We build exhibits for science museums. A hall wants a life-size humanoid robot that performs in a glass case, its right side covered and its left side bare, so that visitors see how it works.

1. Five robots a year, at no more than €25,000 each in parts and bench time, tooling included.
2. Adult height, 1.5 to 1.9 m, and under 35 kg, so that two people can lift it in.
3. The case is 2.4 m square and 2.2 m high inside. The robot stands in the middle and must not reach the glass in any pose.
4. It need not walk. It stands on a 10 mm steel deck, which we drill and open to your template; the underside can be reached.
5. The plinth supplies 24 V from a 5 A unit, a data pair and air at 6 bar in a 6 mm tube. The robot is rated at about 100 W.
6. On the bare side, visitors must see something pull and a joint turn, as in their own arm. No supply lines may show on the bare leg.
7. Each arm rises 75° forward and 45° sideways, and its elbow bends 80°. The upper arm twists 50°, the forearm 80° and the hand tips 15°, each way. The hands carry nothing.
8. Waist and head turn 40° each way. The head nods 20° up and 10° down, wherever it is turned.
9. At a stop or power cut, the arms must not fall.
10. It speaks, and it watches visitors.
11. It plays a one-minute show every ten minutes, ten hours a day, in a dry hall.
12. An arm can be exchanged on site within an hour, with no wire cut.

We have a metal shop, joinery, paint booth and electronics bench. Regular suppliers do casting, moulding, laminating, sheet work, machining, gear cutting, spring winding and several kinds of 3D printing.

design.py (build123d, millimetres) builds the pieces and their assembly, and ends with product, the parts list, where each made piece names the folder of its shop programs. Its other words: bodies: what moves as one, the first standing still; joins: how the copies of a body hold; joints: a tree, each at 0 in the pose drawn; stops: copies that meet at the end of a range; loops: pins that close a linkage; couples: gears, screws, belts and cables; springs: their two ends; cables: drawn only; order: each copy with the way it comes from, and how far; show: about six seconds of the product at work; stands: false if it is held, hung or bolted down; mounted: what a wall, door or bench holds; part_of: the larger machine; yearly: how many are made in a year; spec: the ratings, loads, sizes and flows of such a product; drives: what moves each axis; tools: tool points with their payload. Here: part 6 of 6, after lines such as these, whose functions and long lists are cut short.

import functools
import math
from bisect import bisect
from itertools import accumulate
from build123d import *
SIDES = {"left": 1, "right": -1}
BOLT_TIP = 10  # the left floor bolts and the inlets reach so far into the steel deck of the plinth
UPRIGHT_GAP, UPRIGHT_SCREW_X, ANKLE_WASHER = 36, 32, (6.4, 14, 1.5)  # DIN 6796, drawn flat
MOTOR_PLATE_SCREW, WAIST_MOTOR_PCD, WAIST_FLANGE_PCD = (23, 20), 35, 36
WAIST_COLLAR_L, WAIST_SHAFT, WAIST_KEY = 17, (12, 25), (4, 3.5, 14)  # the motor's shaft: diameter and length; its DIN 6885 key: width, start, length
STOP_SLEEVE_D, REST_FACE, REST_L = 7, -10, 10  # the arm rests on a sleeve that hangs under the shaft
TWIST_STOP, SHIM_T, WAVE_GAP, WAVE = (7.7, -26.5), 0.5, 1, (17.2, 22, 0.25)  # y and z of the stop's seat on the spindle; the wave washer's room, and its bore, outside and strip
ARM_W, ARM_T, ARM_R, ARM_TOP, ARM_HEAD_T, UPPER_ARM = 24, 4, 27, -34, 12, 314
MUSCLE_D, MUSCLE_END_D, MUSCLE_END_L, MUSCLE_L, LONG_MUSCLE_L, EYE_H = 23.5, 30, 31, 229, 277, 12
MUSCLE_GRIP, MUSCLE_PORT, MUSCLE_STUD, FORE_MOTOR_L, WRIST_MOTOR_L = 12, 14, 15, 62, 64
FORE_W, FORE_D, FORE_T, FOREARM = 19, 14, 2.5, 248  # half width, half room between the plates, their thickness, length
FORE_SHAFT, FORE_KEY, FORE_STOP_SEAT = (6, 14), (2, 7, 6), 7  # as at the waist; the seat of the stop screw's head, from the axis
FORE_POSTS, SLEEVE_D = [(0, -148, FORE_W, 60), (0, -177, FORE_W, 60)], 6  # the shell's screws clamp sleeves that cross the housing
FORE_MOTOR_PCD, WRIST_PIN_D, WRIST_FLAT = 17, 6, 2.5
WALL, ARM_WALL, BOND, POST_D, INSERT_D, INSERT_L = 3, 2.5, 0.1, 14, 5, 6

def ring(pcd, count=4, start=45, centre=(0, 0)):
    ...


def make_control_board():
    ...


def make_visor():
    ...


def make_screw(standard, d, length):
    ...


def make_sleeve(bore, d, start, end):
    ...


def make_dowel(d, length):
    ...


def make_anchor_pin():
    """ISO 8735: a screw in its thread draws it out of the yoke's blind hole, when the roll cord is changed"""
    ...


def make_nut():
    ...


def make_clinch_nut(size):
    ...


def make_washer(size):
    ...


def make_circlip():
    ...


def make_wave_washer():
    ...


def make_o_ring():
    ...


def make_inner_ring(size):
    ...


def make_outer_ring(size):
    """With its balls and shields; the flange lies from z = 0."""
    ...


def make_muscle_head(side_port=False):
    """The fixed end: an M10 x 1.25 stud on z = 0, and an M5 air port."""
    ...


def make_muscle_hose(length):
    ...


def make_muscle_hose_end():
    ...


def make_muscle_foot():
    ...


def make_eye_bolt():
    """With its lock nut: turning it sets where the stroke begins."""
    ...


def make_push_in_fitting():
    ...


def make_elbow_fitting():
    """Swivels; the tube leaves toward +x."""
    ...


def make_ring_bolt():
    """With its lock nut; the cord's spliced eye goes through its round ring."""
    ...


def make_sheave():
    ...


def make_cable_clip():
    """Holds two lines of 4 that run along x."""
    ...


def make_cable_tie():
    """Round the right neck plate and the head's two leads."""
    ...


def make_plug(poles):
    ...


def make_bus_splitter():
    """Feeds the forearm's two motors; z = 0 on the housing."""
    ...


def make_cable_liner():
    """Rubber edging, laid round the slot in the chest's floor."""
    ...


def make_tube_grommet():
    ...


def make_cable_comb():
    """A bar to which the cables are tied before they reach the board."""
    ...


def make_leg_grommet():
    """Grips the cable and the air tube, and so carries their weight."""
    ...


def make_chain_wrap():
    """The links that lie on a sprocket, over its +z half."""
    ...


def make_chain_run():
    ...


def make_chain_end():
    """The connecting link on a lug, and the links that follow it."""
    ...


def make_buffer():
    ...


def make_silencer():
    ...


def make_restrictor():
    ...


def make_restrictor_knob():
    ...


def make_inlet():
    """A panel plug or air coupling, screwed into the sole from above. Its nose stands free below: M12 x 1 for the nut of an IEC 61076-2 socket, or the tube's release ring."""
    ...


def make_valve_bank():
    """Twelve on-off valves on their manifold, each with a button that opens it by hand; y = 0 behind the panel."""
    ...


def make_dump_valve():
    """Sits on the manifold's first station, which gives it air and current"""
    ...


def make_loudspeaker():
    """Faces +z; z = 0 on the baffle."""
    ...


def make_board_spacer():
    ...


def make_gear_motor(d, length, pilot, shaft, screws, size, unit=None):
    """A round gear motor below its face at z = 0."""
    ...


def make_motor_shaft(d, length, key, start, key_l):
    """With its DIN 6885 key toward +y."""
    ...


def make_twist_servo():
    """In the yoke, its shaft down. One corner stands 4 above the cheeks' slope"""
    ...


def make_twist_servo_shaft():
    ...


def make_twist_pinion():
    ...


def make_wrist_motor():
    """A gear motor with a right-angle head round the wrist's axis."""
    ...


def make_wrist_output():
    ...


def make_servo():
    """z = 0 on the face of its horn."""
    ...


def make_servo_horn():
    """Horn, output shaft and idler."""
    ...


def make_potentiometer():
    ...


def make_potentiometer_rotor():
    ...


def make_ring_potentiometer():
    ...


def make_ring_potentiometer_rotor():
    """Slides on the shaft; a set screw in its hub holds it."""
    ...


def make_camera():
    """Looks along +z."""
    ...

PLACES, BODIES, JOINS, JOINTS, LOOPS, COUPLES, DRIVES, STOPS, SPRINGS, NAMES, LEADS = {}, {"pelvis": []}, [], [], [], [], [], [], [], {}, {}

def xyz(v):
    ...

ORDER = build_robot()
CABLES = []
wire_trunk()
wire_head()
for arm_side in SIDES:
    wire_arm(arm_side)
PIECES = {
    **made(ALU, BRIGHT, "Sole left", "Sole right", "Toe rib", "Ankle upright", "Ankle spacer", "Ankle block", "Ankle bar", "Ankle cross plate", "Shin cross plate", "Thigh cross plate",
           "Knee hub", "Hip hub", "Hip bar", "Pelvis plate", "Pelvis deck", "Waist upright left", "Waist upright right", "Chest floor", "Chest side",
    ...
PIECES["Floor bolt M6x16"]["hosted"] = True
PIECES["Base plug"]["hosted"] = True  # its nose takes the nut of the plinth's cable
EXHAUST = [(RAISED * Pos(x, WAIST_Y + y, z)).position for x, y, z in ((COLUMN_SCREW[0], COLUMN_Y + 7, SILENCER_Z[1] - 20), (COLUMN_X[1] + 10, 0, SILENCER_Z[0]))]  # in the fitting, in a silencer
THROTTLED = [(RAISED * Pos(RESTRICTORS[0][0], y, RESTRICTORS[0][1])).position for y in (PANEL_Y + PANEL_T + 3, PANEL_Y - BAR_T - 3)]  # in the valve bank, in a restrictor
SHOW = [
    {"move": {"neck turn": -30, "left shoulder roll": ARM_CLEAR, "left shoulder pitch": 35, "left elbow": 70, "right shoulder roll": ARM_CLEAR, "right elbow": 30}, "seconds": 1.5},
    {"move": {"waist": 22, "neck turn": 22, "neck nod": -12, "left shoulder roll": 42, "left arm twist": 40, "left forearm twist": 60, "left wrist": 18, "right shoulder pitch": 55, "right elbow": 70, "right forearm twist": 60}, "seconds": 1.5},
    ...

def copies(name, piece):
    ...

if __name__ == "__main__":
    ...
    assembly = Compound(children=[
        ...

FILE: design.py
        *copies("Visor", make_visor()),  # Visor
        *copies("Control board", make_control_board()),  # Control board
        *copies("Set screw M4x4", make_screw("ISO4026", 4, 4)),  # Set screw M4x4
        *copies("Button screw M3x8", make_screw("ISO7380", 3, 8)),  # Button screw M3x8
        *copies("Cap screw M4x12", make_screw("ISO4762", 4, 12)),  # Cap screw M4x12
        *copies("Countersunk screw M5x16", make_screw("ISO10642", 5, 16)),  # Countersunk screw M5x16
        *copies("Cap screw M6x25", make_screw("ISO4762", 6, 25)),  # Cap screw M6x25
        *copies("Cap screw M5x16", make_screw("ISO4762", 5, 16)),  # Cap screw M5x16
        *copies("Cap screw M5x20", make_screw("ISO4762", 5, 20)),  # Cap screw M5x20
        *copies("Cap screw M6x16", make_screw("ISO4762", 6, 16)),  # Cap screw M6x16
        *copies("Countersunk screw M4x16", make_screw("ISO10642", 4, 16)),  # Countersunk screw M4x16
        *copies("Button screw M5x25", make_screw("ISO7380", 5, 25)),  # Button screw M5x25
        *copies("Button screw M6x40", make_screw("ISO7380", 6, 40)),  # Button screw M6x40
        *copies("Floor bolt M6x16", make_screw("ISO7380", 6, 16)),  # Floor bolt M6x16
        *copies("Cap screw M4x25", make_screw("ISO4762", 4, 25)),  # Cap screw M4x25
        *copies("Cap screw M4x70", make_screw("ISO4762", 4, 70)),  # Cap screw M4x70
        *copies("Cap screw M4x80", make_screw("ISO4762", 4, 80)),  # Cap screw M4x80
        *copies("Cap screw M4x60", make_screw("ISO4762", 4, 60)),  # Cap screw M4x60
        *copies("Cap screw M4x20", make_screw("ISO4762", 4, 20)),  # Cap screw M4x20
        *copies("Cap screw M5x12", make_screw("ISO4762", 5, 12)),  # Cap screw M5x12
        *copies("Cap screw M3x30", make_screw("ISO4762", 3, 30)),  # Cap screw M3x30
        *copies("Button screw M4x20", make_screw("ISO7380", 4, 20)),  # Button screw M4x20
        *copies("Button screw with thread lock M4x8", make_screw("ISO7380", 4, 8)),  # Button screw with thread lock M4x8
        *copies("Countersunk screw M4x12", make_screw("ISO10642", 4, 12)),  # Countersunk screw M4x12
        *copies("Cap screw with thread lock M4x12", make_screw("ISO4762", 4, 12)),  # Cap screw with thread lock M4x12
        *copies("Button screw M3x10", make_screw("ISO7380", 3, 10)),  # Button screw M3x10
        *copies("Button screw M3x6", make_screw("ISO7380", 3, 6)),  # Button screw M3x6
        *copies("Cap screw M4x10", make_screw("ISO4762", 4, 10)),  # Cap screw M4x10
        *copies("Button screw M4x16", make_screw("ISO7380", 4, 16)),  # Button screw M4x16
        *copies("Set screw M4x6", make_screw("ISO4026", 4, 6)),  # Set screw M4x6
        *copies("Countersunk screw M3x12", make_screw("ISO10642", 3, 12)),  # Countersunk screw M3x12
        *copies("Button screw M6x16", make_screw("ISO7380", 6, 16)),  # Button screw M6x16
        *copies("Cap screw M2.5x6", make_screw("ISO4762", 2.5, 6)),  # Cap screw M2.5x6
        *copies("Set screw M3x4", make_screw("ISO4026", 3, 4)),  # Set screw M3x4
        *copies("Cap screw M2x8", make_screw("ISO4762", 2, 8)),  # Cap screw M2x8
        *copies("Tapping screw 2.9x6.5", make_screw("TAPPING", 2.9, 6.5)),  # Tapping screw 2.9x6.5
        *copies("Tapping screw 2.9x13", make_screw("TAPPING", 2.9, 13)),  # Tapping screw 2.9x13
        *copies("Tapping screw 2.9x9.5", make_screw("TAPPING", 2.9, 9.5)),  # Tapping screw 2.9x9.5
        *copies("Button screw M3x14", make_screw("ISO7380", 3, 14)),  # Button screw M3x14
        *copies("Set screw M4x12", make_screw("ISO4026", 4, 12)),  # Set screw M4x12
        *copies("Set screw M3x6", make_screw("ISO4026", 3, 6)),  # Set screw M3x6
        *copies("Set screw M6x5", make_screw("ISO4026", 6, 5)),  # Set screw M6x5
        *copies("Cap screw M3x10", make_screw("ISO4762", 3, 10)),  # Cap screw M3x10
        *copies("Button screw M4x8", make_screw("ISO7380", 4, 8)),  # Button screw M4x8
        *copies("Button screw M3x12", make_screw("ISO7380", 3, 12)),  # Button screw M3x12
        *copies("Cap screw M4x30", make_screw("ISO4762", 4, 30)),  # Cap screw M4x30
        *copies("Cap screw M5x35", make_screw("ISO4762", 5, 35)),  # Cap screw M5x35
        *copies("Countersunk screw M3x8", make_screw("ISO10642", 3, 8)),  # Countersunk screw M3x8
        *copies("Countersunk screw M3x10", make_screw("ISO10642", 3, 10)),  # Countersunk screw M3x10
        *copies("Countersunk screw M4x8", make_screw("ISO10642", 4, 8)),  # Countersunk screw M4x8
        *copies("Button screw M4x12", make_screw("ISO7380", 4, 12)),  # Button screw M4x12
        *copies("Bearing F688 inner ring", make_inner_ring("F688")),  # Bearing F688 inner ring
        *copies("Bearing F688 outer ring", make_outer_ring("F688")),  # Bearing F688 outer ring
        *copies("Bearing F6802 inner ring", make_inner_ring("F6802")),  # Bearing F6802 inner ring
        *copies("Bearing F6802 outer ring", make_outer_ring("F6802")),  # Bearing F6802 outer ring
        *copies("Bearing F6803 inner ring", make_inner_ring("F6803")),  # Bearing F6803 inner ring
        *copies("Bearing F6803 outer ring", make_outer_ring("F6803")),  # Bearing F6803 outer ring
        *copies("Bearing F6804 inner ring", make_inner_ring("F6804")),  # Bearing F6804 inner ring
        *copies("Bearing F6804 outer ring", make_outer_ring("F6804")),  # Bearing F6804 outer ring
        *copies("Insert M4x6", make_sleeve(4, INSERT_D, -INSERT_L, 0)),  # Insert M4x6
        *copies("Washer M3", make_washer(3)),  # Washer M3
        *copies("Washer M4", make_washer(4)),  # Washer M4
        *copies("Washer M5", make_washer(5)),  # Washer M5
        *copies("Washer M6", make_washer(6)),  # Washer M6
        *copies("Ankle washer", make_sleeve(*ANKLE_WASHER[:2], 0, ANKLE_WASHER[2])),  # Ankle washer
        *copies("Insert M3x6", make_sleeve(3, 4, -6, 0)),  # Insert M3x6
        *copies("Nut M10x1.25", make_nut()),  # Nut M10x1.25
        *copies("Clinch nut M4", make_clinch_nut(4)),  # Clinch nut M4
        *copies("Clinch nut M6", make_clinch_nut(6)),  # Clinch nut M6
        *copies("O-ring", make_o_ring()),  # O-ring
        *copies("Dowel 5x12", make_dowel(5, 12)),  # Dowel 5x12
        *copies("Hardened pin 6x20", make_dowel(6, 20)),  # Hardened pin 6x20
        *copies("Hardened pin 5x10", make_dowel(5, 10)),  # Hardened pin 5x10
        *copies("Hardened pin 6x35", make_anchor_pin()),  # Hardened pin 6x35
        *copies("Hardened pin 6x28", make_dowel(6, 28)),  # Hardened pin 6x28
        *copies("Plug, 3 poles", make_plug(3)),  # Plug, 3 poles
        *copies("Plug, 4 poles", make_plug(4)),  # Plug, 4 poles
        *copies("Elbow chain on sprocket", make_chain_wrap()),  # Elbow chain on sprocket
        *copies("Elbow chain end", make_chain_end()),  # Elbow chain end
        *copies("Shoulder chain on sprocket", make_chain_wrap()),  # Shoulder chain on sprocket
        *copies("Shoulder chain end", make_chain_end()),  # Shoulder chain end
        *copies("Shoulder chain run", make_chain_run()),  # Shoulder chain run
        *copies("Circlip", make_circlip()),  # Circlip
        *copies("Shim ring", make_sleeve(17.05, 19.6, 0, SHIM_T)),  # Shim ring
        *copies("Wave washer", make_wave_washer()),  # Wave washer
        *copies("Muscle head", make_muscle_head()),  # Muscle head
        *copies("Muscle head with side port", make_muscle_head(side_port=True)),  # Muscle head with side port
        *copies("Muscle hose", make_muscle_hose(MUSCLE_L)),  # Muscle hose
        *copies("Long muscle hose", make_muscle_hose(LONG_MUSCLE_L)),  # Long muscle hose
        *copies("Muscle hose end", make_muscle_hose_end()),  # Muscle hose end
        *copies("Muscle foot", make_muscle_foot()),  # Muscle foot
        *copies("Eye bolt", make_eye_bolt()),  # Eye bolt
        *copies("Ring bolt", make_ring_bolt()),  # Ring bolt
        *copies("Cord sheave", make_sheave()),  # Cord sheave
        *copies("Cable clip", make_cable_clip()),  # Cable clip
        *copies("Cable tie", make_cable_tie()),  # Cable tie
        *copies("Bus splitter", make_bus_splitter()),  # Bus splitter
        *copies("Elbow fitting", make_elbow_fitting()),  # Elbow fitting
        *copies("Cable liner", make_cable_liner()),  # Cable liner
        *copies("Tube grommet", make_tube_grommet()),  # Tube grommet
        *copies("Leg grommet", make_leg_grommet()),  # Leg grommet
        *copies("Cable comb", make_cable_comb()),  # Cable comb
        *copies("Push-in fitting", make_push_in_fitting()),  # Push-in fitting
        *copies("Ankle buffer", make_buffer()),  # Ankle buffer
        *copies("Silencer", make_silencer()),  # Silencer
        *copies("Flow restrictor", make_restrictor()),  # Flow restrictor
        *copies("Restrictor knob", make_restrictor_knob()),  # Restrictor knob
        *copies("Base plug", make_inlet()),  # Base plug
        *copies("Air coupling", make_inlet()),  # Air coupling
        *copies("Valve bank", make_valve_bank()),  # Valve bank
        *copies("Dump valve", make_dump_valve()),  # Dump valve
        *copies("Loudspeaker", make_loudspeaker()),  # Loudspeaker
        *copies("Forearm sleeve", make_sleeve(4.3, SLEEVE_D, -FORE_W, FORE_W)),  # Forearm sleeve
        *copies("Arm sleeve", make_sleeve(4.3, SLEEVE_D, -ARM_W, ARM_W)),  # Arm sleeve
        *copies("Stop sleeve", make_sleeve(4.3, STOP_SLEEVE_D, 0, 4)),  # Stop sleeve
        *copies("Board spacer", make_board_spacer()),  # Board spacer
        *copies("Camera", make_camera()),  # Camera
        *copies("Waist motor", make_gear_motor(42, 110, 25, WAIST_SHAFT[0], ring(WAIST_MOTOR_PCD), 3, "Waist motor")),  # Waist motor
        *copies("Waist motor shaft", make_motor_shaft(*WAIST_SHAFT, *WAIST_KEY)),  # Waist motor shaft
        *copies("Forearm motor", make_gear_motor(22, FORE_MOTOR_L, 13, FORE_SHAFT[0], ring(FORE_MOTOR_PCD, 2, 0), 2)),  # Forearm motor
        *copies("Forearm motor shaft", make_motor_shaft(*FORE_SHAFT, *FORE_KEY)),  # Forearm motor shaft
        *copies("Wrist motor", make_wrist_motor()),  # Wrist motor
        *copies("Wrist motor output", make_wrist_output()),  # Wrist motor output
        *copies("Twist servo", make_twist_servo()),  # Twist servo
        *copies("Twist servo shaft", make_twist_servo_shaft()),  # Twist servo shaft
        *copies("Twist pinion", make_twist_pinion()),  # Twist pinion
        *copies("Neck servo", make_servo()),  # Neck servo
        *copies("Neck servo horn", make_servo_horn()),  # Neck servo horn
        *copies("Potentiometer", make_potentiometer()),  # Potentiometer
        *copies("Potentiometer rotor", make_potentiometer_rotor()),  # Potentiometer rotor
        *copies("Ring potentiometer", make_ring_potentiometer()),  # Ring potentiometer
        *copies("Ring potentiometer rotor", make_ring_potentiometer_rotor()),  # Ring potentiometer rotor
    ])

product = {
    "name": "Half-skinned humanoid exhibit robot",
    "yearly": 5,
    "pieces": PIECES,
    "bodies": BODIES,
    "joins": JOINS,
    "joints": JOINTS,
    "stops": STOPS,
    "loops": LOOPS,
    "couples": COUPLES,
    "drives": DRIVES,
    "springs": SPRINGS,
    "cables": CABLES,
    "tools": [{"on": NAMES[f"{side} hand"], "at": NAMES[f"{side} palm"], "payload_kg": 0} for side in SIDES],
    "order": ORDER,
    "show": SHOW,
    "stands": False,
    # The showcase's glass keeps hands from chains and joints, and the floor bolts go into its steel deck.
    "part_of": "museum showcase, whose plinth holds the compressor, the 24 V supply and the show computer",
    "mounted": [name for side in SIDES for name in (NAMES[f"{side} foot"], *NAMES[f"{side} foot bolts"])],
    "spec": {"grams": 28000, "size": [None, None, 1700 + BOLT_TIP], "volts": 24, "watts": 100,
             "flows": [{"of": "air", "bar": 0.2, "in": xyz(EXHAUST[0]), "out": xyz(EXHAUST[1]), "bore": 2},
                       {"of": "air", "bar": 6, "in": xyz(THROTTLED[0]), "out": xyz(THROTTLED[1]), "bore": 2}]},
}
